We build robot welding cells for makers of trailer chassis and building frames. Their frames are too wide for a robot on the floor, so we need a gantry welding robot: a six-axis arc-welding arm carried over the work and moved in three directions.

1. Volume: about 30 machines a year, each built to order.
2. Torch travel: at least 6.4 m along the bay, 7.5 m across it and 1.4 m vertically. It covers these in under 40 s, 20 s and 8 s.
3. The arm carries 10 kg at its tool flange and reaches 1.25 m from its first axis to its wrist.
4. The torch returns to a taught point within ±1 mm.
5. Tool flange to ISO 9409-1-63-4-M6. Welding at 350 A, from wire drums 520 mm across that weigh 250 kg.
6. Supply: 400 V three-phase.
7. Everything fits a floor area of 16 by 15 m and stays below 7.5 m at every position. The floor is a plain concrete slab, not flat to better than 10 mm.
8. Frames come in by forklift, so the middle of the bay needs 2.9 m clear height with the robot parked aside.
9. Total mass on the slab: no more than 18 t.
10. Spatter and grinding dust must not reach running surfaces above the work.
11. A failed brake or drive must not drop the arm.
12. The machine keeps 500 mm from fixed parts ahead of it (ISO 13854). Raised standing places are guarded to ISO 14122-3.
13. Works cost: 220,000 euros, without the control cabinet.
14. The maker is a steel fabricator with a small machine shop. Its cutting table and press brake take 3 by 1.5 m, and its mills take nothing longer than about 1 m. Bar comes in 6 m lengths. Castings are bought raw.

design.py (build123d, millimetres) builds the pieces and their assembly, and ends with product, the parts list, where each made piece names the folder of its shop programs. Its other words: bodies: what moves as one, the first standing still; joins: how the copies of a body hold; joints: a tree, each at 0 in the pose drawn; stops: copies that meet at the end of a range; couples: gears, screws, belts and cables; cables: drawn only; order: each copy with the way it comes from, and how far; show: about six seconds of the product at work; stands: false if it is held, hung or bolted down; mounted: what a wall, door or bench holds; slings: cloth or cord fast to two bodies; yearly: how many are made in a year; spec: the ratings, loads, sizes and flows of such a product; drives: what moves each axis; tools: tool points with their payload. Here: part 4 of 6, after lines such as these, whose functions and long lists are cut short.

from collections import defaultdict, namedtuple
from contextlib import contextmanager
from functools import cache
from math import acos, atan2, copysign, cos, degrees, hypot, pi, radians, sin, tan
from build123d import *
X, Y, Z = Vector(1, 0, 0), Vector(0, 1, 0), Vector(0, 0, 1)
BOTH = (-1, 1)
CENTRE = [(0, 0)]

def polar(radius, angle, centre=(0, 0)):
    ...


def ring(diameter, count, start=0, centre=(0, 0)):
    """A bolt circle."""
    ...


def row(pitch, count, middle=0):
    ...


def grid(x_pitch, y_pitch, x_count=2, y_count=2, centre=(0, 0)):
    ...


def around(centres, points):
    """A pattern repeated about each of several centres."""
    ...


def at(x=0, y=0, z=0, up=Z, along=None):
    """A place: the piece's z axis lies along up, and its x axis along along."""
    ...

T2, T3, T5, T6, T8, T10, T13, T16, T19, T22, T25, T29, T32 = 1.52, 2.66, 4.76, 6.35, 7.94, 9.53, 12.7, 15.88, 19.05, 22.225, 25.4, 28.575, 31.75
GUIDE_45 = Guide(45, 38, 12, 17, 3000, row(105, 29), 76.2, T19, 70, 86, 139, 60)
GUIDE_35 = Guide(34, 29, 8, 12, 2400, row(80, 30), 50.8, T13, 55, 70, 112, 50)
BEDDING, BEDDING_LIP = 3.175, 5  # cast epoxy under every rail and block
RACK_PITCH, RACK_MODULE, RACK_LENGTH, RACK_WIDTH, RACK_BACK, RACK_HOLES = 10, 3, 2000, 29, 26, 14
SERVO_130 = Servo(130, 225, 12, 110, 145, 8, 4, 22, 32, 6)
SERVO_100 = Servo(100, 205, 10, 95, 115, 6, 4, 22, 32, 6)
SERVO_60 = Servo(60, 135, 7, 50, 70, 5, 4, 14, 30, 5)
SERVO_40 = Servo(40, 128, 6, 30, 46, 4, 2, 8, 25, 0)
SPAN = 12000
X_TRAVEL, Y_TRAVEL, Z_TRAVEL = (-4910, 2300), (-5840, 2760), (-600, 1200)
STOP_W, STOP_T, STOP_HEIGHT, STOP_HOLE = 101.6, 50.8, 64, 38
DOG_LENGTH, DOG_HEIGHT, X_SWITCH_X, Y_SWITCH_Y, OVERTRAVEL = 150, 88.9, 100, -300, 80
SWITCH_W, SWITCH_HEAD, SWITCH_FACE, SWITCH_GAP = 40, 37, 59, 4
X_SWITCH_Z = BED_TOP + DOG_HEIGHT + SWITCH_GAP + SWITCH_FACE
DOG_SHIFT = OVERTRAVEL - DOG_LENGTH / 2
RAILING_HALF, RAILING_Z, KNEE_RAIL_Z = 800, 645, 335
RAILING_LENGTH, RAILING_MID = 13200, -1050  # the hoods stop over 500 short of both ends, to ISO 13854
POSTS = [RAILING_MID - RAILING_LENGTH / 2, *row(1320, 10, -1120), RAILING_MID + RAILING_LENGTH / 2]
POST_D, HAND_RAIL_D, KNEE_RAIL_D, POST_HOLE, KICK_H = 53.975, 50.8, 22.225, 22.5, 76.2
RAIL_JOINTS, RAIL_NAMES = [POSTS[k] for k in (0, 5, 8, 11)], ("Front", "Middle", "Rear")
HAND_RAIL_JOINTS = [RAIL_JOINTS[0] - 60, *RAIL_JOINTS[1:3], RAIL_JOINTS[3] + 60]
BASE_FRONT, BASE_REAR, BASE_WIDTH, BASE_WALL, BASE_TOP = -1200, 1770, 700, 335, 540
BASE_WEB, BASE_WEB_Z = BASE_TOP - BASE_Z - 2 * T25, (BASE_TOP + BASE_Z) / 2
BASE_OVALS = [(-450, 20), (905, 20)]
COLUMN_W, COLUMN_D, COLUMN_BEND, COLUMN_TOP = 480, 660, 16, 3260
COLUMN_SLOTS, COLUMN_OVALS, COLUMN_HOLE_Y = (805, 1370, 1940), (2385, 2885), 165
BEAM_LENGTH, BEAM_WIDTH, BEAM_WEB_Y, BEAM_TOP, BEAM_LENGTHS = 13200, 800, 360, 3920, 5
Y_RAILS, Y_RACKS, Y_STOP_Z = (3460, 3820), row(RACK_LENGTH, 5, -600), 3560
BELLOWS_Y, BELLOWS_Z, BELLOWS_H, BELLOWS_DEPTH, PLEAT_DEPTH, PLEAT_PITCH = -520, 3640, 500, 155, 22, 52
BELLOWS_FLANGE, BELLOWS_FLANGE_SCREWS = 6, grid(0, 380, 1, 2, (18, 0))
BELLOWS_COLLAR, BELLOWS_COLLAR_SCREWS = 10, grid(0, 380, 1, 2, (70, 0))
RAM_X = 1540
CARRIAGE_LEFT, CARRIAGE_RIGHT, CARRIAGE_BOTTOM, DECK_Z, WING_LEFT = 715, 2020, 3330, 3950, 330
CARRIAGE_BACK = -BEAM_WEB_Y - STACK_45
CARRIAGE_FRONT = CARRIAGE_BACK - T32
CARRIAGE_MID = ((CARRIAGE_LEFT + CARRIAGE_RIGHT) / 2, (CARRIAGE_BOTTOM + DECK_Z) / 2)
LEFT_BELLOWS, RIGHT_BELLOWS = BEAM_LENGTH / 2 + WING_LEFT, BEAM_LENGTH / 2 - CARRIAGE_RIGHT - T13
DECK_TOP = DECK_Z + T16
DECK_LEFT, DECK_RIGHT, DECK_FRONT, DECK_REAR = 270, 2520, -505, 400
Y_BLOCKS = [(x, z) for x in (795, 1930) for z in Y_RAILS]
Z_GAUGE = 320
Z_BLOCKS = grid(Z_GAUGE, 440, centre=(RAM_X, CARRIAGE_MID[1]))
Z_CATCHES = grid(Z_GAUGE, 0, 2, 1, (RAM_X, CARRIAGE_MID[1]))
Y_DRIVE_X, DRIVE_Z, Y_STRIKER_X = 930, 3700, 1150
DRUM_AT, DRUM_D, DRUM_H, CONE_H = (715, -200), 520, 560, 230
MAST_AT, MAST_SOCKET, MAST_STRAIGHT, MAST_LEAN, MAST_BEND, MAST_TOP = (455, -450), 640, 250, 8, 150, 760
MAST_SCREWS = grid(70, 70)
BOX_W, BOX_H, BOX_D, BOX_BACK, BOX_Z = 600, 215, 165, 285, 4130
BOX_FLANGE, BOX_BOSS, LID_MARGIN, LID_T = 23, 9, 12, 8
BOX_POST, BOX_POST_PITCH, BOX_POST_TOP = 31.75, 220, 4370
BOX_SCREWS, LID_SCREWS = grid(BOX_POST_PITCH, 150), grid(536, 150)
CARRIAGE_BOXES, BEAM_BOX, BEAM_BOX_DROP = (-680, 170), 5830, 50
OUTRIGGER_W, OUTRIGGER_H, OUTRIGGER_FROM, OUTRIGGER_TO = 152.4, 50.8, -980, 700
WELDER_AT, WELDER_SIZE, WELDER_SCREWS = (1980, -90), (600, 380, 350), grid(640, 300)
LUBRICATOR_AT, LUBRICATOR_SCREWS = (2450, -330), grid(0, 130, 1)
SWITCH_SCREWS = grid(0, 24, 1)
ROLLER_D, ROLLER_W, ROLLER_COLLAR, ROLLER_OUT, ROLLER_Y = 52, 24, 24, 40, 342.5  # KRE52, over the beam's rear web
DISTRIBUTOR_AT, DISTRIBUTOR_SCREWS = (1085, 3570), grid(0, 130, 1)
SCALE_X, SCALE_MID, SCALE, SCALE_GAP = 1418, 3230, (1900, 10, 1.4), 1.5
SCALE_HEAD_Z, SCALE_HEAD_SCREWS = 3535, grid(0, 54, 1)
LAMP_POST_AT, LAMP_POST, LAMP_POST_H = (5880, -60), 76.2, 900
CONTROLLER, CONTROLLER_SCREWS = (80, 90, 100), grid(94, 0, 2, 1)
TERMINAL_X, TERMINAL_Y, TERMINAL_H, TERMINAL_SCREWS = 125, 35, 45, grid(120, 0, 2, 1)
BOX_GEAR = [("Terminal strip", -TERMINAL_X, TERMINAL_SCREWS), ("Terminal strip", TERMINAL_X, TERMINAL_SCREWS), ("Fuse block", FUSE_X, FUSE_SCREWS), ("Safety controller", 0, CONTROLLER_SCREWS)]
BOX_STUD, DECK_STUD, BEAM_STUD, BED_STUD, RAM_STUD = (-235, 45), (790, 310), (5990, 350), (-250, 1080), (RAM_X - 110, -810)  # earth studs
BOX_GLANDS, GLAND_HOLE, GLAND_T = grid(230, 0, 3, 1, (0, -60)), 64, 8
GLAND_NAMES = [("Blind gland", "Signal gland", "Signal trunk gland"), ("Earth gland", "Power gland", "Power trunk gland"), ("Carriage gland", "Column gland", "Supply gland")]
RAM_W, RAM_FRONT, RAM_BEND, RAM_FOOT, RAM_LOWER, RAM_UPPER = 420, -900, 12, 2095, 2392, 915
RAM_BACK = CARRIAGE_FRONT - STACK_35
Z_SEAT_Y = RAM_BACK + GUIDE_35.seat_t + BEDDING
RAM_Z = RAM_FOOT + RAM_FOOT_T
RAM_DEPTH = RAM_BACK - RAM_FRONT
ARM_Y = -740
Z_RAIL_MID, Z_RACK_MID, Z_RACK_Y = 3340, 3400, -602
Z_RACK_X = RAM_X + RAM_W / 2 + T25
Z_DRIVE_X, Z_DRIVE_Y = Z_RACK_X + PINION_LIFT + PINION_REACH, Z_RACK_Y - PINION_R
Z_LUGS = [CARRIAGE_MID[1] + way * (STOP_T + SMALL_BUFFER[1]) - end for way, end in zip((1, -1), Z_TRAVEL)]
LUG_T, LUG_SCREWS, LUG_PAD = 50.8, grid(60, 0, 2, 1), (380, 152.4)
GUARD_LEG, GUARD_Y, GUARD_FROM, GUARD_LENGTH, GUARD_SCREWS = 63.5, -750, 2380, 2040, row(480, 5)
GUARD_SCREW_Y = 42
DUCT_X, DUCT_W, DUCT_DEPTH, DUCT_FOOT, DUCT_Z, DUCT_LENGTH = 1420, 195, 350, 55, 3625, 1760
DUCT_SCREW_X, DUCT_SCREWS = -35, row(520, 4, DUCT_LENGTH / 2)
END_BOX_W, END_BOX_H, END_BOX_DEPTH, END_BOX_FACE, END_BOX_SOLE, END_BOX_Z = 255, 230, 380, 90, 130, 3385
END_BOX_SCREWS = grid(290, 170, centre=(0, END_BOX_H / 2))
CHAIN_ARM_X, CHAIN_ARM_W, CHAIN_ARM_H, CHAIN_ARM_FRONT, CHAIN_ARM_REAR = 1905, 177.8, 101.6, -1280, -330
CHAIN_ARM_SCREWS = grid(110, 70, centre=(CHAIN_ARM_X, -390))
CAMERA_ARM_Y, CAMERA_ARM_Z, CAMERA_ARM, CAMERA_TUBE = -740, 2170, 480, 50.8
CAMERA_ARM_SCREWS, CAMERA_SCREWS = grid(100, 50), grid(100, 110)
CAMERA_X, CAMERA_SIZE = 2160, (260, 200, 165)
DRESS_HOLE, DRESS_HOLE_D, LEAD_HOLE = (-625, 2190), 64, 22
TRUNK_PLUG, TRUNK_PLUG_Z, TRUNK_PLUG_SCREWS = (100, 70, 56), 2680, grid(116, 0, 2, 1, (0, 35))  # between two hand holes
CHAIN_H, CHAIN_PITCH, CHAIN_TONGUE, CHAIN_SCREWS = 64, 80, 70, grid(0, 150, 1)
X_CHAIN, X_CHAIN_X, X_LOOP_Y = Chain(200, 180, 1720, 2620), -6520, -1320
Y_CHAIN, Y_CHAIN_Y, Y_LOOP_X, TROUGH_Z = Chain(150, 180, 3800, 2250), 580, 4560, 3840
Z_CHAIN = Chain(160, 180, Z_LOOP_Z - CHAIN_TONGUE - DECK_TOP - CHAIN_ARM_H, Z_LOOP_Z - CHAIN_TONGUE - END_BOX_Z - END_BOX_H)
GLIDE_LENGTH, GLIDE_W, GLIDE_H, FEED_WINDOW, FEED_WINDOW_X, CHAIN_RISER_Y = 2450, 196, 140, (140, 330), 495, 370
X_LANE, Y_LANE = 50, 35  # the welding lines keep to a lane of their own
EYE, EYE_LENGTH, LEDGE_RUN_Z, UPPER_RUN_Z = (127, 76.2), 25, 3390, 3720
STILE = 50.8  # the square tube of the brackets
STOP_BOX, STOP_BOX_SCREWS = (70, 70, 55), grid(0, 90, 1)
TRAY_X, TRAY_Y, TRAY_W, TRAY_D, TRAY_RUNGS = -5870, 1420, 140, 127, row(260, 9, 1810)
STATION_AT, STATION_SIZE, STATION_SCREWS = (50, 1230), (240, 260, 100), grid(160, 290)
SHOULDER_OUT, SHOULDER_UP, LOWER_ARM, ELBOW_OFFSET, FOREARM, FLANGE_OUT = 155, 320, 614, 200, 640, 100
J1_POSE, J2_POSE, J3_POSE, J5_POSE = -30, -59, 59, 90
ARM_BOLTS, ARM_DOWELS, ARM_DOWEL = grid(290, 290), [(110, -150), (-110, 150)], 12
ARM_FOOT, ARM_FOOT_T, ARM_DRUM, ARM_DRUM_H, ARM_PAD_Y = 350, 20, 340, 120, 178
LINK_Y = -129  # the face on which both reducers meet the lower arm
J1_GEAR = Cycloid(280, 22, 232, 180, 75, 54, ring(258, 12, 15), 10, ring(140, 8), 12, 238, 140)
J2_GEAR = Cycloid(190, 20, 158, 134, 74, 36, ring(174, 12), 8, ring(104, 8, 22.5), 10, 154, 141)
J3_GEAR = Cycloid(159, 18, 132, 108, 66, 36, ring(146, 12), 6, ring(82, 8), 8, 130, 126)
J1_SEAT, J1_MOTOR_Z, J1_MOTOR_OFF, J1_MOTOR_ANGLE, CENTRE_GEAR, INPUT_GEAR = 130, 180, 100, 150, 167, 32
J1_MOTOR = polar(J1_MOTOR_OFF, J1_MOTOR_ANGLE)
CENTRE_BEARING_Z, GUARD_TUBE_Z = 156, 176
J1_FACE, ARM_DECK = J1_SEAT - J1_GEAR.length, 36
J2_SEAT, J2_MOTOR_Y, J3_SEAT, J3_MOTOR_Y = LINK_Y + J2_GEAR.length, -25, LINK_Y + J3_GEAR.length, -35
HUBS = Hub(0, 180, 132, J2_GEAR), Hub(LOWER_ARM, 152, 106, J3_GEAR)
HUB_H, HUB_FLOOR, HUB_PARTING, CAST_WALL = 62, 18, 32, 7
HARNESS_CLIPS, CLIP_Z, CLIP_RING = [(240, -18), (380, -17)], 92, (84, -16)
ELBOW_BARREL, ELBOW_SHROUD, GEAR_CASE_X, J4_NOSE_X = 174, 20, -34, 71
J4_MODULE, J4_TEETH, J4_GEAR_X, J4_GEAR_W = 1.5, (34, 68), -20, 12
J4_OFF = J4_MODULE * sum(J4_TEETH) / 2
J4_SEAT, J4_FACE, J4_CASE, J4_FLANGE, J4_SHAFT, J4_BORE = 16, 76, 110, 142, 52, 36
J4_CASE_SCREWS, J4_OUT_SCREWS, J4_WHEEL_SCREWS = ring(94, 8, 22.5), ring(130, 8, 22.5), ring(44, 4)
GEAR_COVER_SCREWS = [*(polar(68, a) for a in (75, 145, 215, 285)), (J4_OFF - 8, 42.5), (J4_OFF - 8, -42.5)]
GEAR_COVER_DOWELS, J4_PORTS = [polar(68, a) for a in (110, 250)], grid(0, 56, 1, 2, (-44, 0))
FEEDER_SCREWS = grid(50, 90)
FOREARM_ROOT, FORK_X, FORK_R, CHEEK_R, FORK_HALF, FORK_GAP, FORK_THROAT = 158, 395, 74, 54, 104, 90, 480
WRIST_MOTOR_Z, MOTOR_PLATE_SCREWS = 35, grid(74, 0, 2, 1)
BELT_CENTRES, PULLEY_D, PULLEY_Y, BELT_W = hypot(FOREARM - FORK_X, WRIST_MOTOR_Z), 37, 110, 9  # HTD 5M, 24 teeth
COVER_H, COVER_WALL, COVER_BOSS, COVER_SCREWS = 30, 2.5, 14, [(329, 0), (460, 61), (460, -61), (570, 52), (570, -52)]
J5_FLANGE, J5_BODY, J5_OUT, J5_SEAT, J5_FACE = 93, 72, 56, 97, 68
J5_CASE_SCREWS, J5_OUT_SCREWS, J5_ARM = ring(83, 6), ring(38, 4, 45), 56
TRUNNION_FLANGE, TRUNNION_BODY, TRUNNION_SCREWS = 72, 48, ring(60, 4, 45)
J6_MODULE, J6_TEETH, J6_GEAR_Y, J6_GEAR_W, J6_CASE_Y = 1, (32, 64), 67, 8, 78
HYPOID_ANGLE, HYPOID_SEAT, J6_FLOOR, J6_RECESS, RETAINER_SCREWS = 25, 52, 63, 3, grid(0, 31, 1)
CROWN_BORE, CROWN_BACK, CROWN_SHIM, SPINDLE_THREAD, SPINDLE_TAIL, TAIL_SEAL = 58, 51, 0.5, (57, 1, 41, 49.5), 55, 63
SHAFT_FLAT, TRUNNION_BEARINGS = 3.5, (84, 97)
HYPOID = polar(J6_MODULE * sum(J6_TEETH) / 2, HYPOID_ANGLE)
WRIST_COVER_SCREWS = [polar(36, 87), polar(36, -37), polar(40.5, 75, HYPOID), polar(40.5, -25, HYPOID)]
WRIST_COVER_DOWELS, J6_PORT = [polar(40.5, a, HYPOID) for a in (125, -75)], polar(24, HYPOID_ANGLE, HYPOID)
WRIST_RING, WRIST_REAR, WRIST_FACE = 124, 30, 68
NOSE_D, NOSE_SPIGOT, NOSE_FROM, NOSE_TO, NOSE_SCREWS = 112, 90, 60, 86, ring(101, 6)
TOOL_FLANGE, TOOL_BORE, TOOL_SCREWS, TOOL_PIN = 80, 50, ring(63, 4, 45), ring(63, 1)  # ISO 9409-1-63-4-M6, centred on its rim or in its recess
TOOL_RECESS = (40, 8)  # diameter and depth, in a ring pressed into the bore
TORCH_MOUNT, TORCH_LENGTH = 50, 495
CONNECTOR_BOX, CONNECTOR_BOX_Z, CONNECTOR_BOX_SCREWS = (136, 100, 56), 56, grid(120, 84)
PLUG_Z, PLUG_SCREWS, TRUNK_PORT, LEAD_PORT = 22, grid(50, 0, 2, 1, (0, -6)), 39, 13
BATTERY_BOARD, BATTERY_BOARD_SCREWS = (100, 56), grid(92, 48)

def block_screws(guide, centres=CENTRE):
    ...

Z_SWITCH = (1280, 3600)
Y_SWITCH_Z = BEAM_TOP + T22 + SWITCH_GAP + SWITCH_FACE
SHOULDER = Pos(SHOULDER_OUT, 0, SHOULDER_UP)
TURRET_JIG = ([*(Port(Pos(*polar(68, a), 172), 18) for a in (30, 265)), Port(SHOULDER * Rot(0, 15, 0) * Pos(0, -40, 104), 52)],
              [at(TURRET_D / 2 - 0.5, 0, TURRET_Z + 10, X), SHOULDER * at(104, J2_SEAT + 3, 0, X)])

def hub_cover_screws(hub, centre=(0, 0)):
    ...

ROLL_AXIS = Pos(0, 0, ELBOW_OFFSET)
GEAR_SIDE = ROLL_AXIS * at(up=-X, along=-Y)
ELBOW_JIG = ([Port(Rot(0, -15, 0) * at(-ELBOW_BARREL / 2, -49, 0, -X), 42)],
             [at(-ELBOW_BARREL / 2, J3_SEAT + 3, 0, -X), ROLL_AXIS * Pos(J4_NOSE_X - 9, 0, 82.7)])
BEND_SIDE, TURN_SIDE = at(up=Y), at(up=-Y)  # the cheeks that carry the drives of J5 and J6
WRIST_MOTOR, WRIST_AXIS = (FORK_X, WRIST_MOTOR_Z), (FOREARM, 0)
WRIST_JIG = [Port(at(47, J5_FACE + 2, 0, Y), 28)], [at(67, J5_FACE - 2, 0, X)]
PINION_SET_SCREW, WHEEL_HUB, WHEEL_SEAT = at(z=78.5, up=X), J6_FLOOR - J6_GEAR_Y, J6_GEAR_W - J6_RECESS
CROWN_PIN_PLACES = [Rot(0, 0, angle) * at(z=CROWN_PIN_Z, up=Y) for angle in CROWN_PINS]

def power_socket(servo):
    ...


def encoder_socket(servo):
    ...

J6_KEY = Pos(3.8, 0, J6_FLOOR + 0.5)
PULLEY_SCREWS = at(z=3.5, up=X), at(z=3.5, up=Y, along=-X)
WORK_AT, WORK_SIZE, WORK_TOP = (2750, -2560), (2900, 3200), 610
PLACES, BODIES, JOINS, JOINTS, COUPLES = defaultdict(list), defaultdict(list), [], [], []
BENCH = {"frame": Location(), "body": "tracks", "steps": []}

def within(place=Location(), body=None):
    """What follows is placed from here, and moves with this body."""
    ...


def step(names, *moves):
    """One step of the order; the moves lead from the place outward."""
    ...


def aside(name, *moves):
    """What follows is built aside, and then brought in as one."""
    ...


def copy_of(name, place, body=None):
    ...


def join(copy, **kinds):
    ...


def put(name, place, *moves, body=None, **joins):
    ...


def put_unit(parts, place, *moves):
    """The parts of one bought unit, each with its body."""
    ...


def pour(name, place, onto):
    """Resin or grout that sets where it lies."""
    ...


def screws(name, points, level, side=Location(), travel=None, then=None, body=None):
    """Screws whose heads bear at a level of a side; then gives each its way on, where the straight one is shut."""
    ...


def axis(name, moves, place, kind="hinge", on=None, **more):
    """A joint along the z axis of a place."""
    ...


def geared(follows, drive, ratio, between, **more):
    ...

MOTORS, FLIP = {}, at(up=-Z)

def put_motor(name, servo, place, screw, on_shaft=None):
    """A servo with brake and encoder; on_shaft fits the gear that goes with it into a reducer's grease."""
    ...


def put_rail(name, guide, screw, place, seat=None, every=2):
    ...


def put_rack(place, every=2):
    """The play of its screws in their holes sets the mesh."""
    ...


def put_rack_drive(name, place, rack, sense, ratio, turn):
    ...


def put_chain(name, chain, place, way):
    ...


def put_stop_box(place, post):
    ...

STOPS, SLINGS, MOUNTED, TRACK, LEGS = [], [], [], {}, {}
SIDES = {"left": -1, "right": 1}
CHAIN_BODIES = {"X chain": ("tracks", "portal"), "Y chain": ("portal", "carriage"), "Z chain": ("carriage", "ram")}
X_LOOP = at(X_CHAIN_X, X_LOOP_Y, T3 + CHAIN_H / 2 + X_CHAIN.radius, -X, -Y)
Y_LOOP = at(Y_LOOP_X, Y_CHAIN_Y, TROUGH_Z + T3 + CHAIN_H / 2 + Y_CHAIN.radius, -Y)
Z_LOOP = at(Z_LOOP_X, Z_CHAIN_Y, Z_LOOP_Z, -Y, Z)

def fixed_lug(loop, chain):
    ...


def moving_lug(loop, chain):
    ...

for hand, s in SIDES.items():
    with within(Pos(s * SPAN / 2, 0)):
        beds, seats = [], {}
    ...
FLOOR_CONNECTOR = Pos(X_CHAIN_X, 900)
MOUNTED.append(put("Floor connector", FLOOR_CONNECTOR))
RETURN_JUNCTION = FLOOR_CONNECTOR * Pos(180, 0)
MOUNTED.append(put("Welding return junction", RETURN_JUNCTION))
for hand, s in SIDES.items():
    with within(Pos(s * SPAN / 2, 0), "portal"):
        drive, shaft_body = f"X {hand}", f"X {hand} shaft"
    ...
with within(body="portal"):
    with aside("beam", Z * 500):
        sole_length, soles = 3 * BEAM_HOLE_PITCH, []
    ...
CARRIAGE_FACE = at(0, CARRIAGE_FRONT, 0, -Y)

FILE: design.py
with within(body="carriage"):
    with aside("carriage", Y * -1300):
        saddle = put("Carriage plate", at(CARRIAGE_MID[0], CARRIAGE_BACK, CARRIAGE_MID[1], -Y))
        put("Lift bracket", at(Z_DRIVE_X - T32, Z_DRIVE_Y, DRIVE_Z, X), Y * -100, weld=saddle)
        put("Stop block", at(RAM_X, CARRIAGE_FRONT, CARRIAGE_MID[1] - STOP_T / 2, Z, -Y), Y * -100, weld=saddle)
        striker = put("Striker", at(Y_STRIKER_X - STOP_T / 2, CARRIAGE_BACK, Y_STOP_Z, X, Y), Y * 100, weld=saddle)
        deck = put("Deck", Pos(0, 0, DECK_Z), weld=saddle)
        ribs = [put("Carriage rib", at(x, 0, BELLOWS_Z, X), Y * -200, weld=[deck, *beside]) for x, beside in ((WING_LEFT, []), (CARRIAGE_LEFT - T13, [saddle]), (CARRIAGE_RIGHT, [saddle]))]
        put("Carriage wing", at((WING_LEFT + CARRIAGE_LEFT) / 2, CARRIAGE_FRONT + T13, (DECK_Z + BELLOWS_Z - BELLOWS_H / 2) / 2, -Y), Y * -100, weld=ribs[:2])
        for angle in (-70, 50, 170):
            put("Drum cleat", Pos(*polar(DRUM_D / 2 + 0.5, angle, DRUM_AT), DECK_TOP) * Rot(0, 0, angle), weld=deck)
        put("Switch tab", at(DECK_RIGHT - T8, Y_SWITCH_Y, Y_SWITCH_Z, X, -Z), weld=deck)
        put("Earth stud", Pos(*DECK_STUD, DECK_TOP), weld=deck)
        outrigger = put("Outrigger", at(OUTRIGGER_FROM, BOX_BACK - 25, DECK_TOP + OUTRIGGER_H / 2, X), weld=deck)
        for x in [x for middle in CARRIAGE_BOXES for x in row(BOX_POST_PITCH, 2, middle)]:
            put("Box post", at(x, BOX_BACK, DECK_TOP + OUTRIGGER_H, Y, Z), weld=outrigger)
        lug = moving_lug(Y_LOOP, Y_CHAIN)
        riser = put("Chain riser", Pos(lug.position.X, CHAIN_RISER_Y, DECK_TOP), weld=deck)
        bracket = put("Trough bracket", at(lug.position.X, CHAIN_RISER_Y - STILE / 2, lug.position.Z - STILE / 2, Y), weld=riser)
        put("Chain lug", lug, weld=bracket)
        for s, x in zip(BOTH, (DECK_LEFT, DECK_RIGHT)):
            put("Roller lug", at(x, ROLLER_Y - T19 * (s < 0), BEAM_TOP + ROLLER_D / 2, Y * -s, X * s), Z * -100, weld=deck)
        with aside("chain arm", Z * 200):
            chain_arm = put("Chain arm", at(CHAIN_ARM_X, CHAIN_ARM_REAR, DECK_TOP + CHAIN_ARM_H / 2, -Y))
            put("Chain arm cap", at(CHAIN_ARM_X, CHAIN_ARM_FRONT, DECK_TOP + CHAIN_ARM_H / 2, -Y), Y * -100, weld=chain_arm)
            put("Chain lug", fixed_lug(Z_LOOP, Z_CHAIN), weld=chain_arm)
        screws("Cap screw M6x25", [(x, -y) for x, y in CHAIN_ARM_SCREWS], -DECK_Z, FLIP)
        for name, (x, z) in [*(("Guide block 35", place) for place in Z_BLOCKS), *(("Fall catch", place) for place in Z_CATCHES)]:
            with within(at(x, Z_SEAT_Y, z, Y, Z)):
                pour("Block bedding 35", Pos(0, 0, GUIDE_35.total), saddle)
                put(name, Location(), Z * -100)
                screws("Cap screw M8x45", block_screws(GUIDE_35), GUIDE_35.total + BEDDING + T32)
        for x, z in Y_BLOCKS:
            pour("Block bedding 45", at(x, CARRIAGE_BACK, z, Y), saddle)
    screws("Cap screw M12x50", block_screws(GUIDE_45, Y_BLOCKS), 0, CARRIAGE_FACE)
    for (hand, s), x in zip(SIDES.items(), (DECK_LEFT, DECK_RIGHT)):
        with within(at(x + s * ROLLER_OUT, ROLLER_Y, BEAM_TOP + ROLLER_D / 2, Y)):
            step([copy_of("Track roller stud", Location()), copy_of("Track roller ring", Pos(0, 0, 0.8), f"{hand} deck roller")], Z * 60)
            put("Roller nut", at(z=-T19, up=-Z), Z * -40)
            axis(f"{hand} deck roller", f"{hand} deck roller", Pos(0, 0, ROLLER_W / 2))
    for name, place, holes in (("Scale head", (SCALE_X, SCALE_HEAD_Z), SCALE_HEAD_SCREWS), ("Grease distributor", DISTRIBUTOR_AT, DISTRIBUTOR_SCREWS)):
        with within(CARRIAGE_FACE * Pos(*place)):
            put(name, Location())
            screws("Cap screw M5x16", holes, 8)
    STOPS += [{"joint": "Y", "at": end, "between": [striker, buffer]} for end, buffer in zip(Y_TRAVEL, y_buffers)]
    z_buffers = [put("Buffer", at(RAM_X, CARRIAGE_FRONT - STOP_HOLE, CARRIAGE_MID[1] + s * STOP_T / 2, Z * s), Z * s * 60) for s in (1, -1)]
    for place in (CARRIAGE_FACE * Pos(*Z_SWITCH) * Rot(0, 0, 90), at(DECK_RIGHT, Y_SWITCH_Y, Y_SWITCH_Z, X, -Z)):
        with within(place):
            put("Limit switch", Location())
            screws("Cap screw M5x20", SWITCH_SCREWS, 12)
    for name, start, length, way in (("Left bellows", WING_LEFT, LEFT_BELLOWS, -X), ("Right bellows", CARRIAGE_RIGHT + T13, RIGHT_BELLOWS, X)):
        with within(at(start, BELLOWS_Y, BELLOWS_Z, way)):
            pleats, ends = copy_of(name, Location()), [copy_of("Bellows flange", Location()), copy_of("Bellows collar", Pos(0, 0, length - BELLOWS_COLLAR), "portal")]
            step([pleats, *ends], X * -170)
            join(pleats, glue=ends)
            SLINGS.append([pleats, "carriage", "portal"])
            screws("Button screw M6x20", BELLOWS_FLANGE_SCREWS, T13, FLIP)
            screws("Button screw M6x20", BELLOWS_COLLAR_SCREWS, length + T10, body="portal")
    put_rack_drive("Y", at(Y_DRIVE_X, CARRIAGE_FRONT, DRIVE_Z, Y, -Z), y_racks[3], 1, 25, 90)
    axis("Z", "ram", Pos(RAM_X, RAM_BACK, DRIVE_Z), "slide", range=Z_TRAVEL)

# ---- Ram
RAM_FACE, RAM_SIDE = at(0, RAM_FRONT, 0, -Y), at(RAM_X + RAM_W / 2, 0, 0, X)
with within(body="ram"):
    with aside("ram", Z * 2600):
        foot = ram_foot = put("Ram foot", at(RAM_X, ARM_Y, RAM_Z, -Z))
        put("Earth stud", Pos(*RAM_STUD, RAM_Z), weld=foot)
        back = put("Ram back", at(RAM_X, RAM_BACK, RAM_Z, -Y), Y * 100, weld=foot)
        for z in sorted(Z_LUGS):
            put("Lug pad", at(RAM_X, RAM_BACK - T10, z, -Y), Y * -100, weld=back)
        shell = put("Ram shell", Pos(RAM_X, RAM_FRONT, RAM_Z), Y * -400, weld=[foot, back])
        upper = put("Upper ram shell", Pos(RAM_X, RAM_FRONT, RAM_Z + RAM_LOWER), weld=shell)
        upper_back = put("Upper ram back", at(RAM_X, RAM_BACK, RAM_Z + RAM_LOWER, -Y), Y * 100, weld=[upper, back])
        put("Ram cap", Pos(RAM_X, RAM_FRONT + RAM_DEPTH / 2, RAM_Z + RAM_LOWER + RAM_UPPER), weld=[upper, upper_back])
        seats = {x: put("Ram rail seat", at(x, RAM_BACK, Z_RAIL_MID, Y, Z), Y * 100, weld=back) for x in row(Z_GAUGE, 2, RAM_X)}
        put("Rack seat", at(Z_RACK_X - T25, Z_RACK_Y + RACK_HOLES, Z_RACK_MID, X, Z), X * 100, weld=shell)
        for s, travel in zip(BOTH, Z_TRAVEL):
            put("Switch dog", at(RAM_X - RAM_W / 2 + 12, RAM_BACK, Z_SWITCH[1] + SWITCH_HEAD - travel + s * DOG_SHIFT, Y, -Z), Y * 100, weld=back)
        for x, seat in seats.items():
            put_rail("Rail 35", GUIDE_35, "Cap screw M8x30", at(x, Z_SEAT_Y, Z_RAIL_MID, Y, Z), seat)
        z_rack = put_rack(at(Z_RACK_X, Z_RACK_Y, Z_RACK_MID, X, Z), every=1)
        put("Scale tape", at(SCALE_X, RAM_BACK, SCALE_MID, Y, Z), Y * 100, glue=back)
        with within(at(RAM_X, RAM_BACK - T10, TRUNK_PLUG_Z, -Y)) as TRUNK_JOINT:
            put_unit({"Trunk socket": None, "Trunk plug": None}, Location(), Z * 140, Y * -700)
            screws("Cap screw M5x16", TRUNK_PLUG_SCREWS, 8, then=lambda x, y: Y * 100)
    for z, end, buffer in zip(Z_LUGS, Z_TRAVEL, z_buffers):
        with within(at(RAM_X, RAM_BACK, z, Y)):
            STOPS.append({"joint": "Z", "at": end, "between": [put("Ram lug", Location()), buffer]})
            screws("Cap screw M12x80", LUG_SCREWS, LUG_T)
with within(body="carriage"):
    put_rack_drive("Z", at(Z_DRIVE_X, Z_DRIVE_Y, DRIVE_Z, -X, Y), z_rack, -1, 50, 180)
with within(body="ram"):
    put("Ram grommet", at(RAM_X + RAM_W / 2, *DRESS_HOLE, -X), X * 30, press=shell)
    put("Rack guard", Pos(RAM_X + RAM_W / 2, GUARD_Y, GUARD_FROM), Y * -700)
    screws("Button screw M8x12", [(GUARD_Y - GUARD_SCREW_Y, GUARD_FROM + GUARD_LENGTH / 2 + z) for z in GUARD_SCREWS], T3, RAM_SIDE)
    with aside("end box", Y * -300):
        flange = put("End box flange", RAM_FACE * Pos(RAM_X, END_BOX_Z))
        with within(at(RAM_X, RAM_FRONT, END_BOX_Z, -X, -Y)):
            wrap = put("End box wrap", Location(), X * 100, weld=flange)
            top = put("End box top", at(0, END_BOX_H - T3, 0, Y), Y * 100, weld=[flange, wrap])
            for z in (-END_BOX_W / 2, END_BOX_W / 2 - T3):
                put("End box side", Pos(0, 0, z), Z * z, weld=[flange, wrap])
        put("Chain lug", moving_lug(Z_LOOP, Z_CHAIN), weld=top)
    screws("Button screw M8x16", around([(RAM_X, END_BOX_Z)], END_BOX_SCREWS), T5, RAM_FACE)
    CAMERA = Pos(CAMERA_X, CAMERA_ARM_Y, CAMERA_ARM_Z - CAMERA_TUBE / 2 - T8)
    with aside("camera bracket", X * 200):
        foot = put("Camera arm foot", RAM_SIDE * Pos(CAMERA_ARM_Y, CAMERA_ARM_Z))
        outreach = put("Camera arm", RAM_SIDE * Pos(CAMERA_ARM_Y, CAMERA_ARM_Z, T8), X * 100, weld=foot)
        put("Camera plate", CAMERA, Z * -100, weld=outreach)
    screws("Cap screw M8x16", around([(CAMERA_ARM_Y, CAMERA_ARM_Z)], CAMERA_ARM_SCREWS), T8, RAM_SIDE)
    with within(CAMERA):
        step([copy_of("Camera", Location()), copy_of("Camera lens", at(-75, -CAMERA_SIZE[1] / 2, -50, -Y)),
              copy_of("Flap cylinder", at(-CAMERA_SIZE[0] / 2, -60, -110, -X)), copy_of("Air regulator", Pos(-CAMERA_SIZE[0] / 2, 0, -16))], Z * -200)
        screws("Cap screw M6x16", CAMERA_SCREWS, T8)


# ---- Arm, built upright from the base out, and then turned over under the ram; J2 is 0 with the lower arm along J1, J3 with the forearm square to it
def put_reducer(name, unit, place, screw, output_body, turn):
    with within(place):
        put(f"{name} O ring", Pos(0, 0, 0.8), Z * 50)
        parts = [copy_of(f"{name} reducer case", Location()), copy_of(f"{name} reducer carrier", Rot(0, 0, turn), output_body), copy_of(f"{name} oil seal", Pos(0, 0, unit.length - 14))]
        if unit is J1_GEAR:
            parts += [copy_of("J1 centre gear", Location(), "J1 centre gear"), copy_of("J1 tube seal", Pos(0, 0, 3.5), "J1 centre gear")]
        step(parts, Z * 100)
        screws(screw, unit.case_screws, unit.flange_t, travel=100)
        if unit is not J1_GEAR:
            screws("Grease plug", CENTRE, unit.length - 1, travel=20, body=output_body)
    return parts


def put_plugs(jig):
    for port in jig[0]:
        screws("Grease plug", CENTRE, -1, port.place, travel=20)


def put_dowels(name, points, level, side, seat):
    for pin in screws(name, points, level, side):
        join(pin, press=seat)


def input_gear(name):
    def fit():
        pinion = put(f"{name} input gear", Location(), Z * 60)
        screws("Cap screw M5x16", CENTRE, SERVO_130.reach + 6)
        return pinion
    return fit


def put_bearing(size, level, way, inner_body, outer_body):
    return put_unit({f"Bearing {size} inner ring": inner_body, f"Bearing {size} outer ring": outer_body}, Pos(0, 0, level), way)


def put_pulley(place, body):
    with within(place * Pos(0, 0, PULLEY_Y), body):
        pulley = put("Pulley", Location(), Z * 40)
        for side in PULLEY_SCREWS:
            screws("Set screw M4x6", CENTRE, SHAFT_FLAT + 6, side, travel=20, then=lambda x, y: Y * 40)
    return pulley


ARM_BASE = at(RAM_X, ARM_Y, RAM_FOOT, -Z, -Y)
TURRET = ARM_BASE * Rot(0, 0, J1_POSE)
LEAN = TURRET * SHOULDER * Rot(0, J2_POSE, 0)
LINK = LEAN * at(0, LINK_Y, 0, -Y, Z)
ELBOW = LEAN * Pos(0, 0, LOWER_ARM) * Rot(0, J3_POSE, 0)
FORE = ELBOW * ROLL_AXIS
WRIST = FORE * Pos(FOREARM, 0) * Rot(0, -J5_POSE, 0)
TOOL = WRIST * at(up=X)
with within(ARM_BASE, "ram"):
    put_dowels("Dowel 12x40", ARM_DOWELS, -24, Location(), ram_foot)

with aside("arm", Z * -60, Y * 1500):
    with within(ARM_BASE, "ram"):
        put("Arm base", Location())
        axis("J1", "turret", Pos(0, 0, J1_SEAT), range=[-185 - J1_POSE, 185 - J1_POSE])
        with within(at(0, -ARM_PAD_Y, CONNECTOR_BOX_Z, -Y)) as CONNECTOR_PAD:
            put("Plug block", Location(), Z * 60)
            screws("Cap screw M4x10", PLUG_SCREWS, 3)
            with aside("connector box", Z * 60):
                put("Connector box", Location())
                put("Battery board", board := at(z=CONNECTOR_BOX[2] - 11, up=-Z), Z * -60)
                screws("Tapping screw 2.9x9.5", BATTERY_BOARD_SCREWS, 1.6, board, travel=60)
            screws("Cap screw M4x20", CONNECTOR_BOX_SCREWS, 12, travel=70)
    with within(TURRET, "turret"):
        with aside("turret", Z * 150):
            turret = put("Turret", Location())
            put_plugs(TURRET_JIG)
            inner, outer = put_bearing(61814, CENTRE_BEARING_Z, Z * -60, "J1 centre gear", "turret")
            _, j1_carrier, _, centre_gear, _ = put_reducer("J1", J1_GEAR, at(z=J1_SEAT, up=-Z), "Cap screw M10x35", "ram", J1_POSE)
            _, j2_carrier, _ = put_reducer("J2", J2_GEAR, SHOULDER * at(0, J2_SEAT, 0, -Y), "Cap screw M8x35", "lower arm", 90 - J2_POSE)
        join(outer, press=turret), join(inner, press=centre_gear)
        axis("J1 centre gear", "J1 centre gear", Pos(0, 0, CENTRE_BEARING_Z))
        pinion = put_motor("J1", SERVO_130, at(*J1_MOTOR, J1_MOTOR_Z, -Z, Vector(polar(1, J1_MOTOR_ANGLE + 180))), "Cap screw M8x25", on_shaft=input_gear("J1"))
        geared("J1 centre gear", "J1", -27, (centre_gear, j1_carrier), unit=True)
        geared("J1 rotor", "J1 centre gear", J1_GEAR.ratio / 27, (pinion, centre_gear), unit=True)
        pinion = put_motor("J2", SERVO_130, SHOULDER * at(0, J2_MOTOR_Y, 0, -Y, Z), "Cap screw M8x25", on_shaft=input_gear("J2"))
        geared("J2 rotor", "J2", -J2_GEAR.ratio, (pinion, j2_carrier), unit=True)
        axis("J2", "lower arm", SHOULDER * at(0, J2_SEAT, 0, Y), range=[-95 - J2_POSE, 155 - J2_POSE])
    screws("Cap screw M12x35", J1_GEAR.out_screws, -ARM_DECK, ARM_BASE * FLIP, travel=80, body="ram")
    with within(LINK, "lower arm"):
        put("Lower arm", Location(), Z * 120)
        put("Shoulder pressure ring", Pos(0, 0, HUB_FLOOR), Z * 80)
        screws("Cap screw M10x40", J2_GEAR.out_screws, HUB_FLOOR + T5, travel=90)
        axis("J3", "elbow", at(LOWER_ARM, up=-Z), range=[-228 - J3_POSE, 85 - J3_POSE])
    with within(ELBOW, "elbow"):
        with aside("elbow", Y * 100):
            elbow = put("Elbow", Location())
            put_plugs(ELBOW_JIG)
            put_dowels("Dowel 5x16", GEAR_COVER_DOWELS, -GEAR_CASE_X - 8, GEAR_SIDE, elbow)
            _, j3_carrier, _ = put_reducer("J3", J3_GEAR, at(0, J3_SEAT, 0, -Y), "Cap screw M6x30", "lower arm", 90 + J3_POSE)
        pinion = put_motor("J3", SERVO_100, at(0, J3_MOTOR_Y, 0, -Y, Z), "Cap screw M6x20", on_shaft=input_gear("J3"))
        geared("J3 rotor", "J3", J3_GEAR.ratio, (pinion, j3_carrier), unit=True)
    with within(LINK, "lower arm"):
        put("Elbow pressure ring", Pos(LOWER_ARM, 0, HUB_FLOOR), Z * 80)
        screws("Cap screw M8x35", around([(LOWER_ARM, 0)], J3_GEAR.out_screws), HUB_FLOOR + T5, travel=90)
        for name, hub in zip(("Shoulder cover", "Elbow cover"), HUBS):
            put(name, Pos(hub.x, 0, HUB_H), Z * 60)
            screws("Button screw M5x10", hub_cover_screws(hub, (hub.x, 0)), HUB_H + T3)
        for x, y in HARNESS_CLIPS:
            put("Harness clip", Pos(x, y, CLIP_Z), Z * 60)
        screws("Button screw M6x12", HARNESS_CLIPS, CLIP_Z + 4)
    with within(FORE, "forearm"):
        with aside("forearm", X * 150):
            put("Forearm", Location())
            with within(at(up=X)):
                wheel_turn = Rot(0, 0, 180 / J4_TEETH[1])
                step(roll := [copy_of("J4 circular spline", Location(), "elbow"), copy_of("J4 flexspline", Location()), copy_of("J4 wave generator", wheel_turn, "J4 wave")], Z * -60)
                screws("Cap screw M5x30", J4_OUT_SCREWS, 20 - J4_FACE, FLIP)
    with within(FORE * at(up=X), "elbow"):
        screws("Cap screw M6x25", J4_CASE_SCREWS, 0, FLIP, travel=70)
        wheel = put("J4 wheel", wheel_turn * Pos(0, 0, J4_GEAR_X), Z * -60, body="J4 wave")
        screws("Cap screw M3x16", J4_WHEEL_SCREWS, -J4_GEAR_X, wheel_turn * FLIP, travel=40, body="J4 wave")
        cover_place = at(z=GEAR_CASE_X, up=-Z, along=-X)
        with aside("roll motor", Z * -60):
            gear_cover = put("Gear cover", cover_place)
            put("Tube seal", cover_place * Pos(0, 0, T10 - 4), Z * -30, press=gear_cover)
            with within(at(-J4_OFF, along=-X)):
                put_motor("J4", SERVO_60, Pos(0, 0, GEAR_CASE_X - T10), "Cap screw M5x16")
                pinion = put("J4 pinion", Pos(0, 0, J4_GEAR_X), Z * 60, body="J4 rotor")
                screws("Set screw M4x8", CENTRE, 15, at(z=J4_GEAR_X - 5, up=-X), body="J4 rotor")
        screws("Cap screw M5x20", GEAR_COVER_SCREWS, T10, cover_place)
        screws("Grease plug", J4_PORTS, T10 - 1, cover_place, travel=20)
        put("Wire feeder", cover_place * Pos(0, 0, T10), Z * -200)
        screws("Cap screw M6x16", FEEDER_SCREWS, T10 + 8, cover_place)
        axis("J4", "forearm", Pos(0, 0, J4_FACE), range=[-165, 165])
        axis("J4 wave", "J4 wave", Pos(0, 0, J4_SEAT))
        geared("J4 wave", "J4", -30, (roll[2], roll[1]), unit=True)
        geared("J4 rotor", "J4 wave", -J4_TEETH[1] / J4_TEETH[0], (pinion, wheel))
    with within(WRIST, "wrist"), aside("wrist", X * 150):
        wrist = put("Wrist", Location())
        put_plugs(WRIST_JIG)
        put_dowels("Dowel 4x12", WRIST_COVER_DOWELS, J6_CASE_Y - 6, TURN_SIDE, wrist)
        put("Spindle tail seal", at(WRIST_REAR + 2, up=X), X * 60, press=wrist)
        with within(TURN_SIDE * Pos(*HYPOID)):
            mesh = Rot(0, 0, HYPOID_ANGLE + 180 / J6_TEETH[1])
            hypoid = put("Hypoid pinion", mesh, Z * 70, body="J6 hypoid")
            _, outer = put_bearing("double row", HYPOID_SEAT, Z * 40, "J6 hypoid", "wrist")
            join(outer, press=wrist)
            put("Bearing retainer", Pos(0, 0, J6_FLOOR), Z * 40)
            screws("Button screw M3x6", RETAINER_SCREWS, J6_FLOOR + T2, travel=30)
            with within(mesh, "J6 hypoid"):
                put("Key", J6_KEY, Z * 40)
                turn_wheel = put("J6 wheel", Pos(0, 0, J6_GEAR_Y), Z * 40)
                put("Wheel washer", Pos(0, 0, J6_GEAR_Y + WHEEL_SEAT), Z * 40)
                screws("Button screw M3x6", CENTRE, J6_GEAR_Y + WHEEL_SEAT + 1, travel=30)
            axis("J6 hypoid", "J6 hypoid", Pos(0, 0, 58))
        with within(TURN_SIDE * Pos(0, 0, J6_CASE_Y)):
            cover = put("Wrist cover", Location(), Z * 40)
            screws("Cap screw M4x12", WRIST_COVER_SCREWS, T10 - 4.5, travel=25)
            screws("Grease plug", [J6_PORT], T10 - 1, travel=20)
            _, outer = put_bearing(61808, T10 - 7, Z * 30, "forearm", "wrist")
            join(outer, press=cover)
        with within(at(up=X)):
            with aside("wrist nose", Z * 80):
                nose = put("Wrist nose", Location())
                put("Spindle seal", Pos(0, 0, NOSE_TO - 5), Z * 30, press=nose)
                rings = [put_bearing(71812, NOSE_FROM + level, Z * -40, "flange", "wrist") for level in (10, 0)]
                join(nose, press=[outer for _, outer in rings])
                spindle = put("Spindle", Location(), Z * 80, body="flange", press=[inner for inner, _ in rings])
                put("Spindle retainer", Pos(0, 0, NOSE_FROM - T2), Z * -50)
                with within(body="flange"):
                    put("Crown shim", Pos(0, 0, NOSE_FROM - CROWN_SHIM), Z * -50)  # picked to set the mesh
                    for place in CROWN_PIN_PLACES:
                        with within(place):
                            put("Crown pin", Pos(0, 0, TOOL_BORE / 2 + 0.2), Z * 30, press=spindle)
                    crown = put("Hypoid ring", Location(), Z * -50)
                    put("Spindle nut", Location(), Z * -50)
            screws("Cap screw M4x25", NOSE_SCREWS, NOSE_TO, travel=45)
            put("Spindle liner", Pos(0, 0, WRIST_REAR), Z * -55, body="flange", press=spindle)  # the torch cable rubs on it
            put("Centring ring", Pos(0, 0, FLANGE_OUT - TOOL_RECESS[1]), Z * 50, body="flange", press=spindle)
            axis("J6", "flange", Pos(0, 0, FLANGE_OUT), range=[-350, 350])
        geared("J6 hypoid", "J6", 25, (hypoid, crown), unit=True)
    with within(FORE, "forearm"):
        with within(BEND_SIDE * Pos(*WRIST_AXIS)):
            step(bend := [copy_of("J5 circular spline", Location()), copy_of("J5 flexspline", Location(), "wrist"), copy_of("J5 wave generator", Rot(0, 0, 90), "J5 wave")], Z * 60)
            screws("Cap screw M4x14", J5_CASE_SCREWS, FORK_HALF)
            screws("Cap screw M6x20", J5_OUT_SCREWS, -J5_ARM, FLIP, body="wrist")
            axis("J5 wave", "J5 wave", Pos(0, 0, J5_SEAT))
            geared("J5 wave", "J5", 80, (bend[2], bend[1]), unit=True)
        with within(TURN_SIDE * Pos(*WRIST_AXIS)):
            with aside("trunnion", Z * 60):
                trunnion = put("Trunnion", Location())
                with aside("J6 input shaft", Z * 70):
                    spindle = put("J6 shaft", Rot(0, 0, 90), body="J6 pinion")
                    join(spindle, press=put_bearing(608, TRUNNION_BEARINGS[0], Z * -40, "J6 pinion", "forearm")[0])
                    put("Bearing spacer", Pos(0, 0, TRUNNION_BEARINGS[0] + 7), Z * 50, body="J6 pinion")
                    join(spindle, press=put_bearing(608, TRUNNION_BEARINGS[1], Z * 50, "J6 pinion", "forearm")[0])
                put("Bearing retainer", Pos(0, 0, FORK_HALF), Z * 40)
                screws("Button screw M3x6", RETAINER_SCREWS, FORK_HALF + T2)
                pinion = put("J6 pinion", Rot(0, 0, J5_POSE + HYPOID_ANGLE), Z * -30, body="J6 pinion", press=spindle)
                screws("Set screw M3x3", CENTRE, 7, Rot(0, 0, J5_POSE + HYPOID_ANGLE) * PINION_SET_SCREW, body="J6 pinion")
            screws("Cap screw M4x14", TRUNNION_SCREWS, FORK_HALF)
            axis("J5", "wrist", Location(), range=[-115 - J5_POSE, 140 - J5_POSE])
            # Its bearings sit in the forearm's trunnion, on the J5 axis; its turn is counted from the wrist, as the mesh sees it
            axis("J6 pinion", "J6 pinion", Pos(0, 0, J5_SEAT), on="wrist")
            geared("J6 pinion", "J6 hypoid", -J6_TEETH[1] / J6_TEETH[0], (pinion, turn_wheel))
        for name, side, shaft in (("J5", BEND_SIDE, "J5 wave"), ("J6", TURN_SIDE, "J6 pinion")):
            with within(side):
                with aside(f"{name} motor on its plate", Z * 160):
                    put("Motor plate", Pos(*WRIST_MOTOR, FORK_HALF))
                    put_motor(name, SERVO_40, Pos(*WRIST_MOTOR, FORK_HALF) * Rot(0, 0, 90), "Cap screw M4x10")
                screws("Cap screw M4x12", around([WRIST_MOTOR], MOTOR_PLATE_SCREWS), FORK_HALF + T5)
                pulleys = [put_pulley(Pos(*place) * Rot(0, 0, 90), body) for place, body in ((WRIST_MOTOR, f"{name} rotor"), (WRIST_AXIS, shaft))]
                run = Vector(WRIST_AXIS) - Vector(WRIST_MOTOR)
                belt = copy_of("Belt", at((FORK_X + FOREARM) / 2, WRIST_MOTOR_Z / 2, PULLEY_Y + 8.5, along=run))
                BENCH["steps"].append({"put": [belt], "in_place": "wound"})
                COUPLES.append({"follows": f"{name} rotor", "drive": shaft, "between": pulleys, "belt": belt})
                put("Belt cover", Pos(0, 0, FORK_HALF), Z * 60)
                screws("Cap screw M4x20", COVER_SCREWS, FORK_HALF + 12, travel=45)
screws("Cap screw M16x45", ARM_BOLTS, ARM_FOOT_T, ARM_BASE, then=lambda x, y: Vector(x, y), body="ram")
with within(TOOL * Pos(0, 0, FLANGE_OUT), "flange"):
    put_dowels("Dowel 6x12", TOOL_PIN, -6, Location(), "Spindle-1")
    put("Torch mount", Location(), Z * 50)
    screws("Cap screw M6x16", TOOL_SCREWS, 9, travel=70)
    put_unit({"Torch boot": None, "Torch neck": None, "Torch nozzle": None}, Pos(0, 0, TORCH_MOUNT), Z * 40)

# ---- Boxes, welding gear and chains
BOXES = [*(at(x, BOX_BACK, BOX_Z, -Y) for x in CARRIAGE_BOXES), at(BEAM_BOX, BOX_BACK, BOX_Z - BEAM_BOX_DROP, -Y)]
for place, body, glands in zip(BOXES, ("carriage", "carriage", "portal"), GLAND_NAMES):
    with within(place, body):
        with aside(f"box at {place.position.X:.0f}", Z * 60):
            box = put("Junction box", Location())
            put("Earth stud", Pos(*BOX_STUD, T2), Z * 220, weld=box)
            for name, x, holes in BOX_GEAR if body == "portal" else BOX_GEAR[:-1]:
                put(name, Pos(x, TERMINAL_Y, BOX_BOSS), Z * 220)
                screws("Cap screw M4x8", around([(x, TERMINAL_Y)], holes), BOX_BOSS + 2, travel=220)
            for name, (x, y) in zip(glands, BOX_GLANDS):
                put(name, Pos(x, y), Z * -30, press=box)
        screws("Button screw M8x12", BOX_SCREWS, T2, travel=220)
        with aside(f"lid at {place.position.X:.0f}", Z * 60):
            lid = put("Box lid", Pos(0, 0, BOX_D))
            put("Earth stud", at(*BOX_STUD, BOX_D + LID_T - T2, -Z), Z * -60, weld=lid)
        screws("Button screw M6x16", LID_SCREWS, BOX_D + LID_T)
with within(at(SPAN / 2 + STATION_AT[0], -COLUMN_D / 2, STATION_AT[1], -Y), "portal") as STATION:
    step([copy_of("Operator station", Location()), copy_of("Stop button", Pos(60, -80, STATION_SIZE[2]))], Z * 100)
    screws("Button screw M8x12", STATION_SCREWS, 4)
with within(Pos(0, 0, DECK_TOP), "carriage"):
    with aside("mast", Z * 200), within(Pos(*MAST_AT)):
        foot = put("Mast foot", Location())
        socket = put("Mast socket", Pos(0, 0, T8), weld=foot)
        collar = put("Mast collar", Pos(0, 0, T8 + MAST_SOCKET), weld=socket)
        put("Mast", at(0, 0, MAST_SOCKET - 100, -Y), weld=collar)
    screws("Cap screw M8x16", around([MAST_AT], MAST_SCREWS), T8)
    for name, place, holes in (("Welding source", WELDER_AT, WELDER_SCREWS), ("Lubricator", LUBRICATOR_AT, LUBRICATOR_SCREWS)):
        put(name, Pos(*place), Z * 400)
        screws("Cap screw M8x16", around([place], holes), 4)
    drum = put("Wire drum", Pos(*DRUM_AT), rests=deck)
    step([hood := copy_of("Drum hood", Pos(*DRUM_AT, DRUM_H)), copy_of("Drum clamp ring", Pos(*DRUM_AT, DRUM_H - 25))], Z * 200)
    join(hood, clamp=drum)
put_chain("X chain", X_CHAIN, X_LOOP, Y * 700)
with within(body="portal"):
    put_chain("Y chain", Y_CHAIN, Y_LOOP, Y * 40)
with within(body="carriage"):
    put_chain("Z chain", Z_CHAIN, Z_LOOP, Z * 400)
with within(body="ram"):
    put("Chain duct", Pos(DUCT_X, RAM_FRONT, DUCT_Z), Y * -500)
    screws("Button screw M8x12", [(DUCT_X + DUCT_SCREW_X, DUCT_Z + z) for z in DUCT_SCREWS], T3, RAM_FACE)

# ---- Railings and the work
for hand, s in SIDES.items():
    with within(Pos(s * SPAN / 2, 0)):
        corners = defaultdict(list)
        for side in BOTH:
            with within(Pos(side * RAILING_HALF, 0)), aside(f"{hand} railing {side}", X * side * 300):
                knees, kicks = [], []
                for k, y in enumerate(RAIL_JOINTS[:-1]):
                    knees.append(put(RAIL_NAMES[k] + " knee rail", at(0, y - (k == 0) * POST_D / 2, KNEE_RAIL_Z, Y), weld=knees[-1:]))
                stretch = lambda y: sum(y > joint for joint in RAIL_JOINTS[1:-1])
                posts = {y: put("Railing post", Pos(0, y), Y * (POSTS[-1] + 100 - y), weld=knees[stretch(y)]) for y in POSTS}
                for k, (y, end) in enumerate(zip(HAND_RAIL_JOINTS, HAND_RAIL_JOINTS[1:])):
                    under = [posts[p] for p in POSTS if y < p < end] + corners[k - 1, "hand"][-1:]
                    corners[k, "hand"].append(put(RAIL_NAMES[k] + " hand rail", at(0, y, RAILING_Z, Y, X * -side), weld=under))
                for y in row(RAILING_LENGTH / 3, 3, RAILING_MID):
                    put("Kick strip", at(side * (POST_D + T6) / 2 - T6 / 2, y, 0, X), X * side * 100, weld=[posts[p] for p in POSTS if abs(p - y) <= RAILING_LENGTH / 6])
                for end, knee, y in zip(BOTH, knees[::2], RAIL_JOINTS[::3]):
                    put("Tube plug", at(0, y + end * POST_D / 2, KNEE_RAIL_Z, Y * end), Y * end * 30, press=knee)
                corners[0, "knee"].append(posts[POSTS[0]]), corners[2, "knee"].append(posts[POSTS[-1]])
                MOUNTED += [put("Post foot", at(0, y, along=X * -side), Z * -50, weld=post) for y, post in posts.items()]
        for k, y in ((0, POSTS[0]), (2, POSTS[-1])):
            put("End knee rail", at(POST_D / 2 - RAILING_HALF, y, KNEE_RAIL_Z, X), Y * (k - 1) * 200, weld=corners[k, "knee"])
            put("End hand rail", at(-RAILING_HALF, HAND_RAIL_JOINTS[-bool(k)], RAILING_Z, X, Y * (1 - k)), weld=corners[k, "hand"])
        if hand == "left":
            put_stop_box(RAILING_STOP := at(RAILING_HALF, POSTS[0] - POST_D / 2 - T8, 520, -Y), corners[0, "knee"][1])
MOUNTED.append(work := put("Work frame", Pos(*WORK_AT), Y * -1000))
for x, y in grid((WORK_SIZE[0] - 50) / 4, WORK_SIZE[1] - 500, 5, 2, WORK_AT):
    join(put_unit({"Toggle clamp": None, "Clamp handle": None}, Pos(x - 115, y, WORK_TOP - 50), Z * 200)[0], weld=work)


# ======== Cables: a way is a list of corners, each on its body ========
# The ties that hold them to eyes, rungs and chain ends are left out

CABLES, WORLD = [], Location()


def way(body, *corners, frame=WORLD):
    return [(body, (frame * Pos(*corner)).position) for corner in corners]


def bundle(corners, count, pitch, turn=0):
    """So many ways side by side, in a ring about this one."""
    legs = [(b - a).normalized() for (_, a), (_, b) in zip(corners, corners[1:])]
    start, strands = Plane((0, 0, 0), z_dir=legs[0]), []
    for u, v in ring(pitch / sin(pi / count), count, 180 / count + turn):
        off, strand = start.x_dir * u + start.y_dir * v, []
        for (body, corner), a, b in zip(corners, [legs[0], *legs], [*legs, legs[-1]]):
            turn = off.dot(b) / (1 + a.dot(b))
            strand.append((body, corner + off - a * turn))
            off -= (a + b) * turn
        strands.append(strand)
    return strands


def cable(d, corners, bend=200, finish="black rubber"):
    """Each corner is rounded as widely as its two legs allow, up to the radius bend."""
    points = [corner for _, corner in corners]
    legs = [b - a for a, b in zip(points, points[1:])]
    needs = [0, *(tan(radians(a.get_angle(b)) / 2) + 1e-9 for a, b in zip(legs, legs[1:])), 0]
    radii = [min(bend, leg.length / (a + b)) for leg, a, b in zip(legs, needs, needs[1:])]
    stations = [(corners[0][0], points[0], legs[0])]
    for k in range(1, len(legs)):
        back = needs[k] * min(radii[k - 1:k + 1])
        stations += [(corners[k][0], points[k] + leg.normalized() * s * back, leg) for s, leg in zip(BOTH, legs[k - 1:k + 1])]
    stations.append((corners[-1][0], points[-1], legs[-1]))
    kept = [here for here, there in zip(stations, stations[1:]) if (there[1] - here[1]).length > 1] + stations[-1:]
    CABLES.append({"d": d, "finish": finish, "through": [[body, [round(v, 1) for v in p], [round(v, 3) for v in leg.normalized()]] for body, p, leg in kept]})


def to_motor(name, socket, lead=30):
    motor = MOTORS[name]
    plug = socket(motor.servo)
    return way(motor.body, plug + Y * lead, plug, frame=motor.frame)


def from_box(k, gland, behind=120):
    """From a terminal strip out through a gland in the back of a junction box."""
    (x, y), body = BOX_GLANDS[gland], "portal" if k == 2 else "carriage"
    strip = (TERMINAL_X + 20, TERMINAL_Y) if gland == 1 else (copysign(TERMINAL_X - 30, x), TERMINAL_Y + 10)
    return way(body, (*strip, TERMINAL_H), (*strip, 138), (x, y, 138), (x, y, -GLAND_T), (x, y, -behind), frame=BOXES[k])


def through_chain(name, chain, loop, lane=0):
    fixed, moving = CHAIN_BODIES[name]
    r = chain.radius
    return way(fixed if name == "Z chain" else moving, (r, -r, lane), (r, r, lane), frame=loop)


SOCKETS = power_socket, encoder_socket
X_RUN, X_TOP = T3 + CHAIN_H / 2, T3 + CHAIN_H / 2 + 2 * X_CHAIN.radius
Y_RUN, Y_TOP = TROUGH_Z + X_RUN, TROUGH_Z + X_RUN + 2 * Y_CHAIN.radius
LEDGE_Y, RISER_Y, ON_DECK, ON_BASE = BEAM_WEB_Y + EYE[1] / 2, BOX_BACK + 150, DECK_TOP + 26, BASE_TOP + 22
GLAND_X, GLAND_Z = BOX_GLANDS[2][0], BOX_Z + BOX_GLANDS[0][1]
LEFT, RIGHT, FLOOR_PLUG_Y = -SPAN / 2, SPAN / 2, FLOOR_CONNECTOR.position.Y - 130


def to_x_switch(s):
    """In through the base's outer hand hole, and forward through the bulkheads."""
    (y, z), x = BASE_OVALS[1], s * SPAN / 2
    return way("portal", (x + s * 390, y, ON_BASE), (x + s * 390, y, BASE_WEB_Z + z), (x, y, BASE_WEB_Z + 60), (x, BASE_FRONT - 28, BASE_WEB_Z + 60),
               (x + X_SWITCH_X, BASE_FRONT - 28, 280), (x + X_SWITCH_X, BASE_FRONT - 28, X_SWITCH_Z - 15))


def from_floor(side, end):
    """Through one of the X chain's three lanes."""
    x = X_CHAIN_X + side * X_LANE
    return way("tracks", (x, FLOOR_PLUG_Y, X_RUN), (x, 400, X_RUN)) + through_chain("X chain", X_CHAIN, X_LOOP, -side * X_LANE) + way("portal", (x, end, X_TOP))


def up_the_tray(side, end):
    """On up the tray, and through the eyes along the beam's rear ledge."""
    x, over_base, top, ledge = TRAY_X + 4 + 21 * side, 690 - 28 * side, 3130 + 30 * side, LEDGE_RUN_Z + 27 * side
    return from_floor(side, 1522) + way("portal", (X_CHAIN_X + side * X_LANE, 1522, over_base), (x, 1522, over_base), (x, 1522, 920), (x, TRAY_Y - 20, 1150), (x, TRAY_Y - 20, top),
                                        (x, 980, top), (-5660, 660, ledge), (-5440, LEDGE_Y, ledge), (end, LEDGE_Y, ledge))


# ---- Floor connector to the beam box: drive power and signals; and to the left X motor and its switch
TRUNKS, TRUNK_PITCH = (28, 20), 25.5
trunk = up_the_tray(-1, BEAM_BOX + GLAND_X) + way("portal", (BEAM_BOX + GLAND_X, RISER_Y, 3650)) + from_box(2, 2, 150)[::-1]
for d, strand in zip(TRUNKS, bundle(trunk, 2, TRUNK_PITCH, 180)):
    cable(d, strand)
*leads, switch, _ = bundle(from_floor(0, 1620) + way("portal", (X_CHAIN_X, 1620, 520)), 4, 11)
for d, strand, socket in zip((13, 8), leads, SOCKETS):
    cable(d, strand + way("portal", (X_CHAIN_X, 1620, 750)) + to_motor("X left", socket, 90))
cable(6, switch + way("portal", (X_CHAIN_X, 1620, 575), (LEFT - 390, 1620, 575)) + to_x_switch(-1))

# ---- Stop box on the railing
fixed_stop = way("tracks", (0, -516, 30), (0, -STOP_BOX[1] / 2, 30), frame=Pos(LEFT, 0) * RAILING_STOP)
cable(8, way("tracks", (-120, 0, X_RUN), (-210, 0, X_RUN), (-210, -200, T13 + 4), frame=FLOOR_CONNECTOR)
      + way("tracks", (X_CHAIN_X - 210, fixed_stop[0][1].Y, T13 + 4)) + fixed_stop, 60)

# ---- Beam box down the right column to the right X motor, its switch and the operator station
down = from_box(2, 1, 150) + way("portal", (BEAM_BOX, RISER_Y, 3600), (RIGHT, 545, 3400), (RIGHT, 545, 3200), (RIGHT, 355, 2950), (RIGHT, 355, 1700))
*leads, switch, stop, lamp, beam_earth = bundle(down, 6, 12)
cable(6, lamp[:5] + way("portal", (BEAM_BOX, RISER_Y, 4300)) + way("portal", (0, LAMP_POST, 4300 - LAMP.position.Z), (0, LAMP_POST, 25), (0, 35, 25), frame=LAMP), 60)
for k, (d, strand, socket) in enumerate(zip((13, 8), leads, SOCKETS)):
    x = RIGHT + 14 * k
    cable(d, strand + way("portal", (x, 350, 1080), (x, 820, 590), (x + 200, 1000, ON_BASE), (x + 200, 1600, ON_BASE), (x + 200, 1900, 900)) + to_motor("X right", socket, 90))
cable(6, switch + way("portal", (RIGHT + 26, 350, 1080), (RIGHT + 26, 820, 590)) + to_x_switch(1))
cable(8, stop + way("portal", (RIGHT, 350, 1500), (RIGHT - 290, 360, COLUMN_SLOTS[1]), (RIGHT - 290, COLUMN_HOLE_Y, COLUMN_SLOTS[1]),
                    (RIGHT + STATION_AT[0], COLUMN_HOLE_Y, STATION_AT[1]), (RIGHT + STATION_AT[0], -COLUMN_D / 2, STATION_AT[1])), 60)

# ---- Terminal strips to the safety controller: 24 V, inputs and reset on the left; outputs and their feedback on the right
for x, y in grid(2 * TERMINAL_X - 90, 7, 2, 3, (0, TERMINAL_Y - 14)):
    cable(5, way("portal", (x, y, TERMINAL_H), (x, y, 70), (copysign(CONTROLLER[0] / 2, x), y, 70), frame=BOXES[2]))


def across(side, up):
    """Up through the feed window into one of the Y chain's two lanes, and through it."""
    y = Y_CHAIN_Y - side * Y_LANE
    return way("portal", (up, y, Y_RUN), (800, y, Y_RUN)) + through_chain("Y chain", Y_CHAIN, Y_LOOP, side * Y_LANE) + way("carriage", (2180, y, Y_TOP))


# ---- Beam box and Y chain to the power box and the signal box
cross = from_box(2, 0, 150) + way("portal", (BEAM_BOX - GLAND_X, RISER_Y, UPPER_RUN_Z), (5200, LEDGE_Y, UPPER_RUN_Z), (200, LEDGE_Y, UPPER_RUN_Z),
                                 (200, Y_CHAIN_Y + Y_LANE, UPPER_RUN_Z)) + across(-1, 620)
ends = [way("carriage", (1700, 375, ON_DECK), (900, 375, ON_DECK)) + from_box(1, 2)[::-1], way("carriage", (1700, 400, ON_DECK), (-150, 400, ON_DECK)) + from_box(0, 2)[::-1]]
for d, strand, end in zip(TRUNKS, bundle(cross, 2, TRUNK_PITCH, 90), ends):
    cable(d, strand + end)

# ---- Welding mains and gas run unbroken from the floor connector to the welding source, the return from its own junction; the air goes on to the camera
WELDER_BACK = WELDER_AT[1] + WELDER_SIZE[1] / 2
*to_welder, air = bundle(up_the_tray(1, 120) + way("portal", (300, Y_CHAIN_Y - Y_LANE, 3650)) + across(1, 520), 4, 17)
to_welder[2][:1] = way("tracks", (0, -100, X_RUN), (0, -170, X_RUN), frame=RETURN_JUNCTION) + [("tracks", to_welder[2][1][1] + Y * 200)]
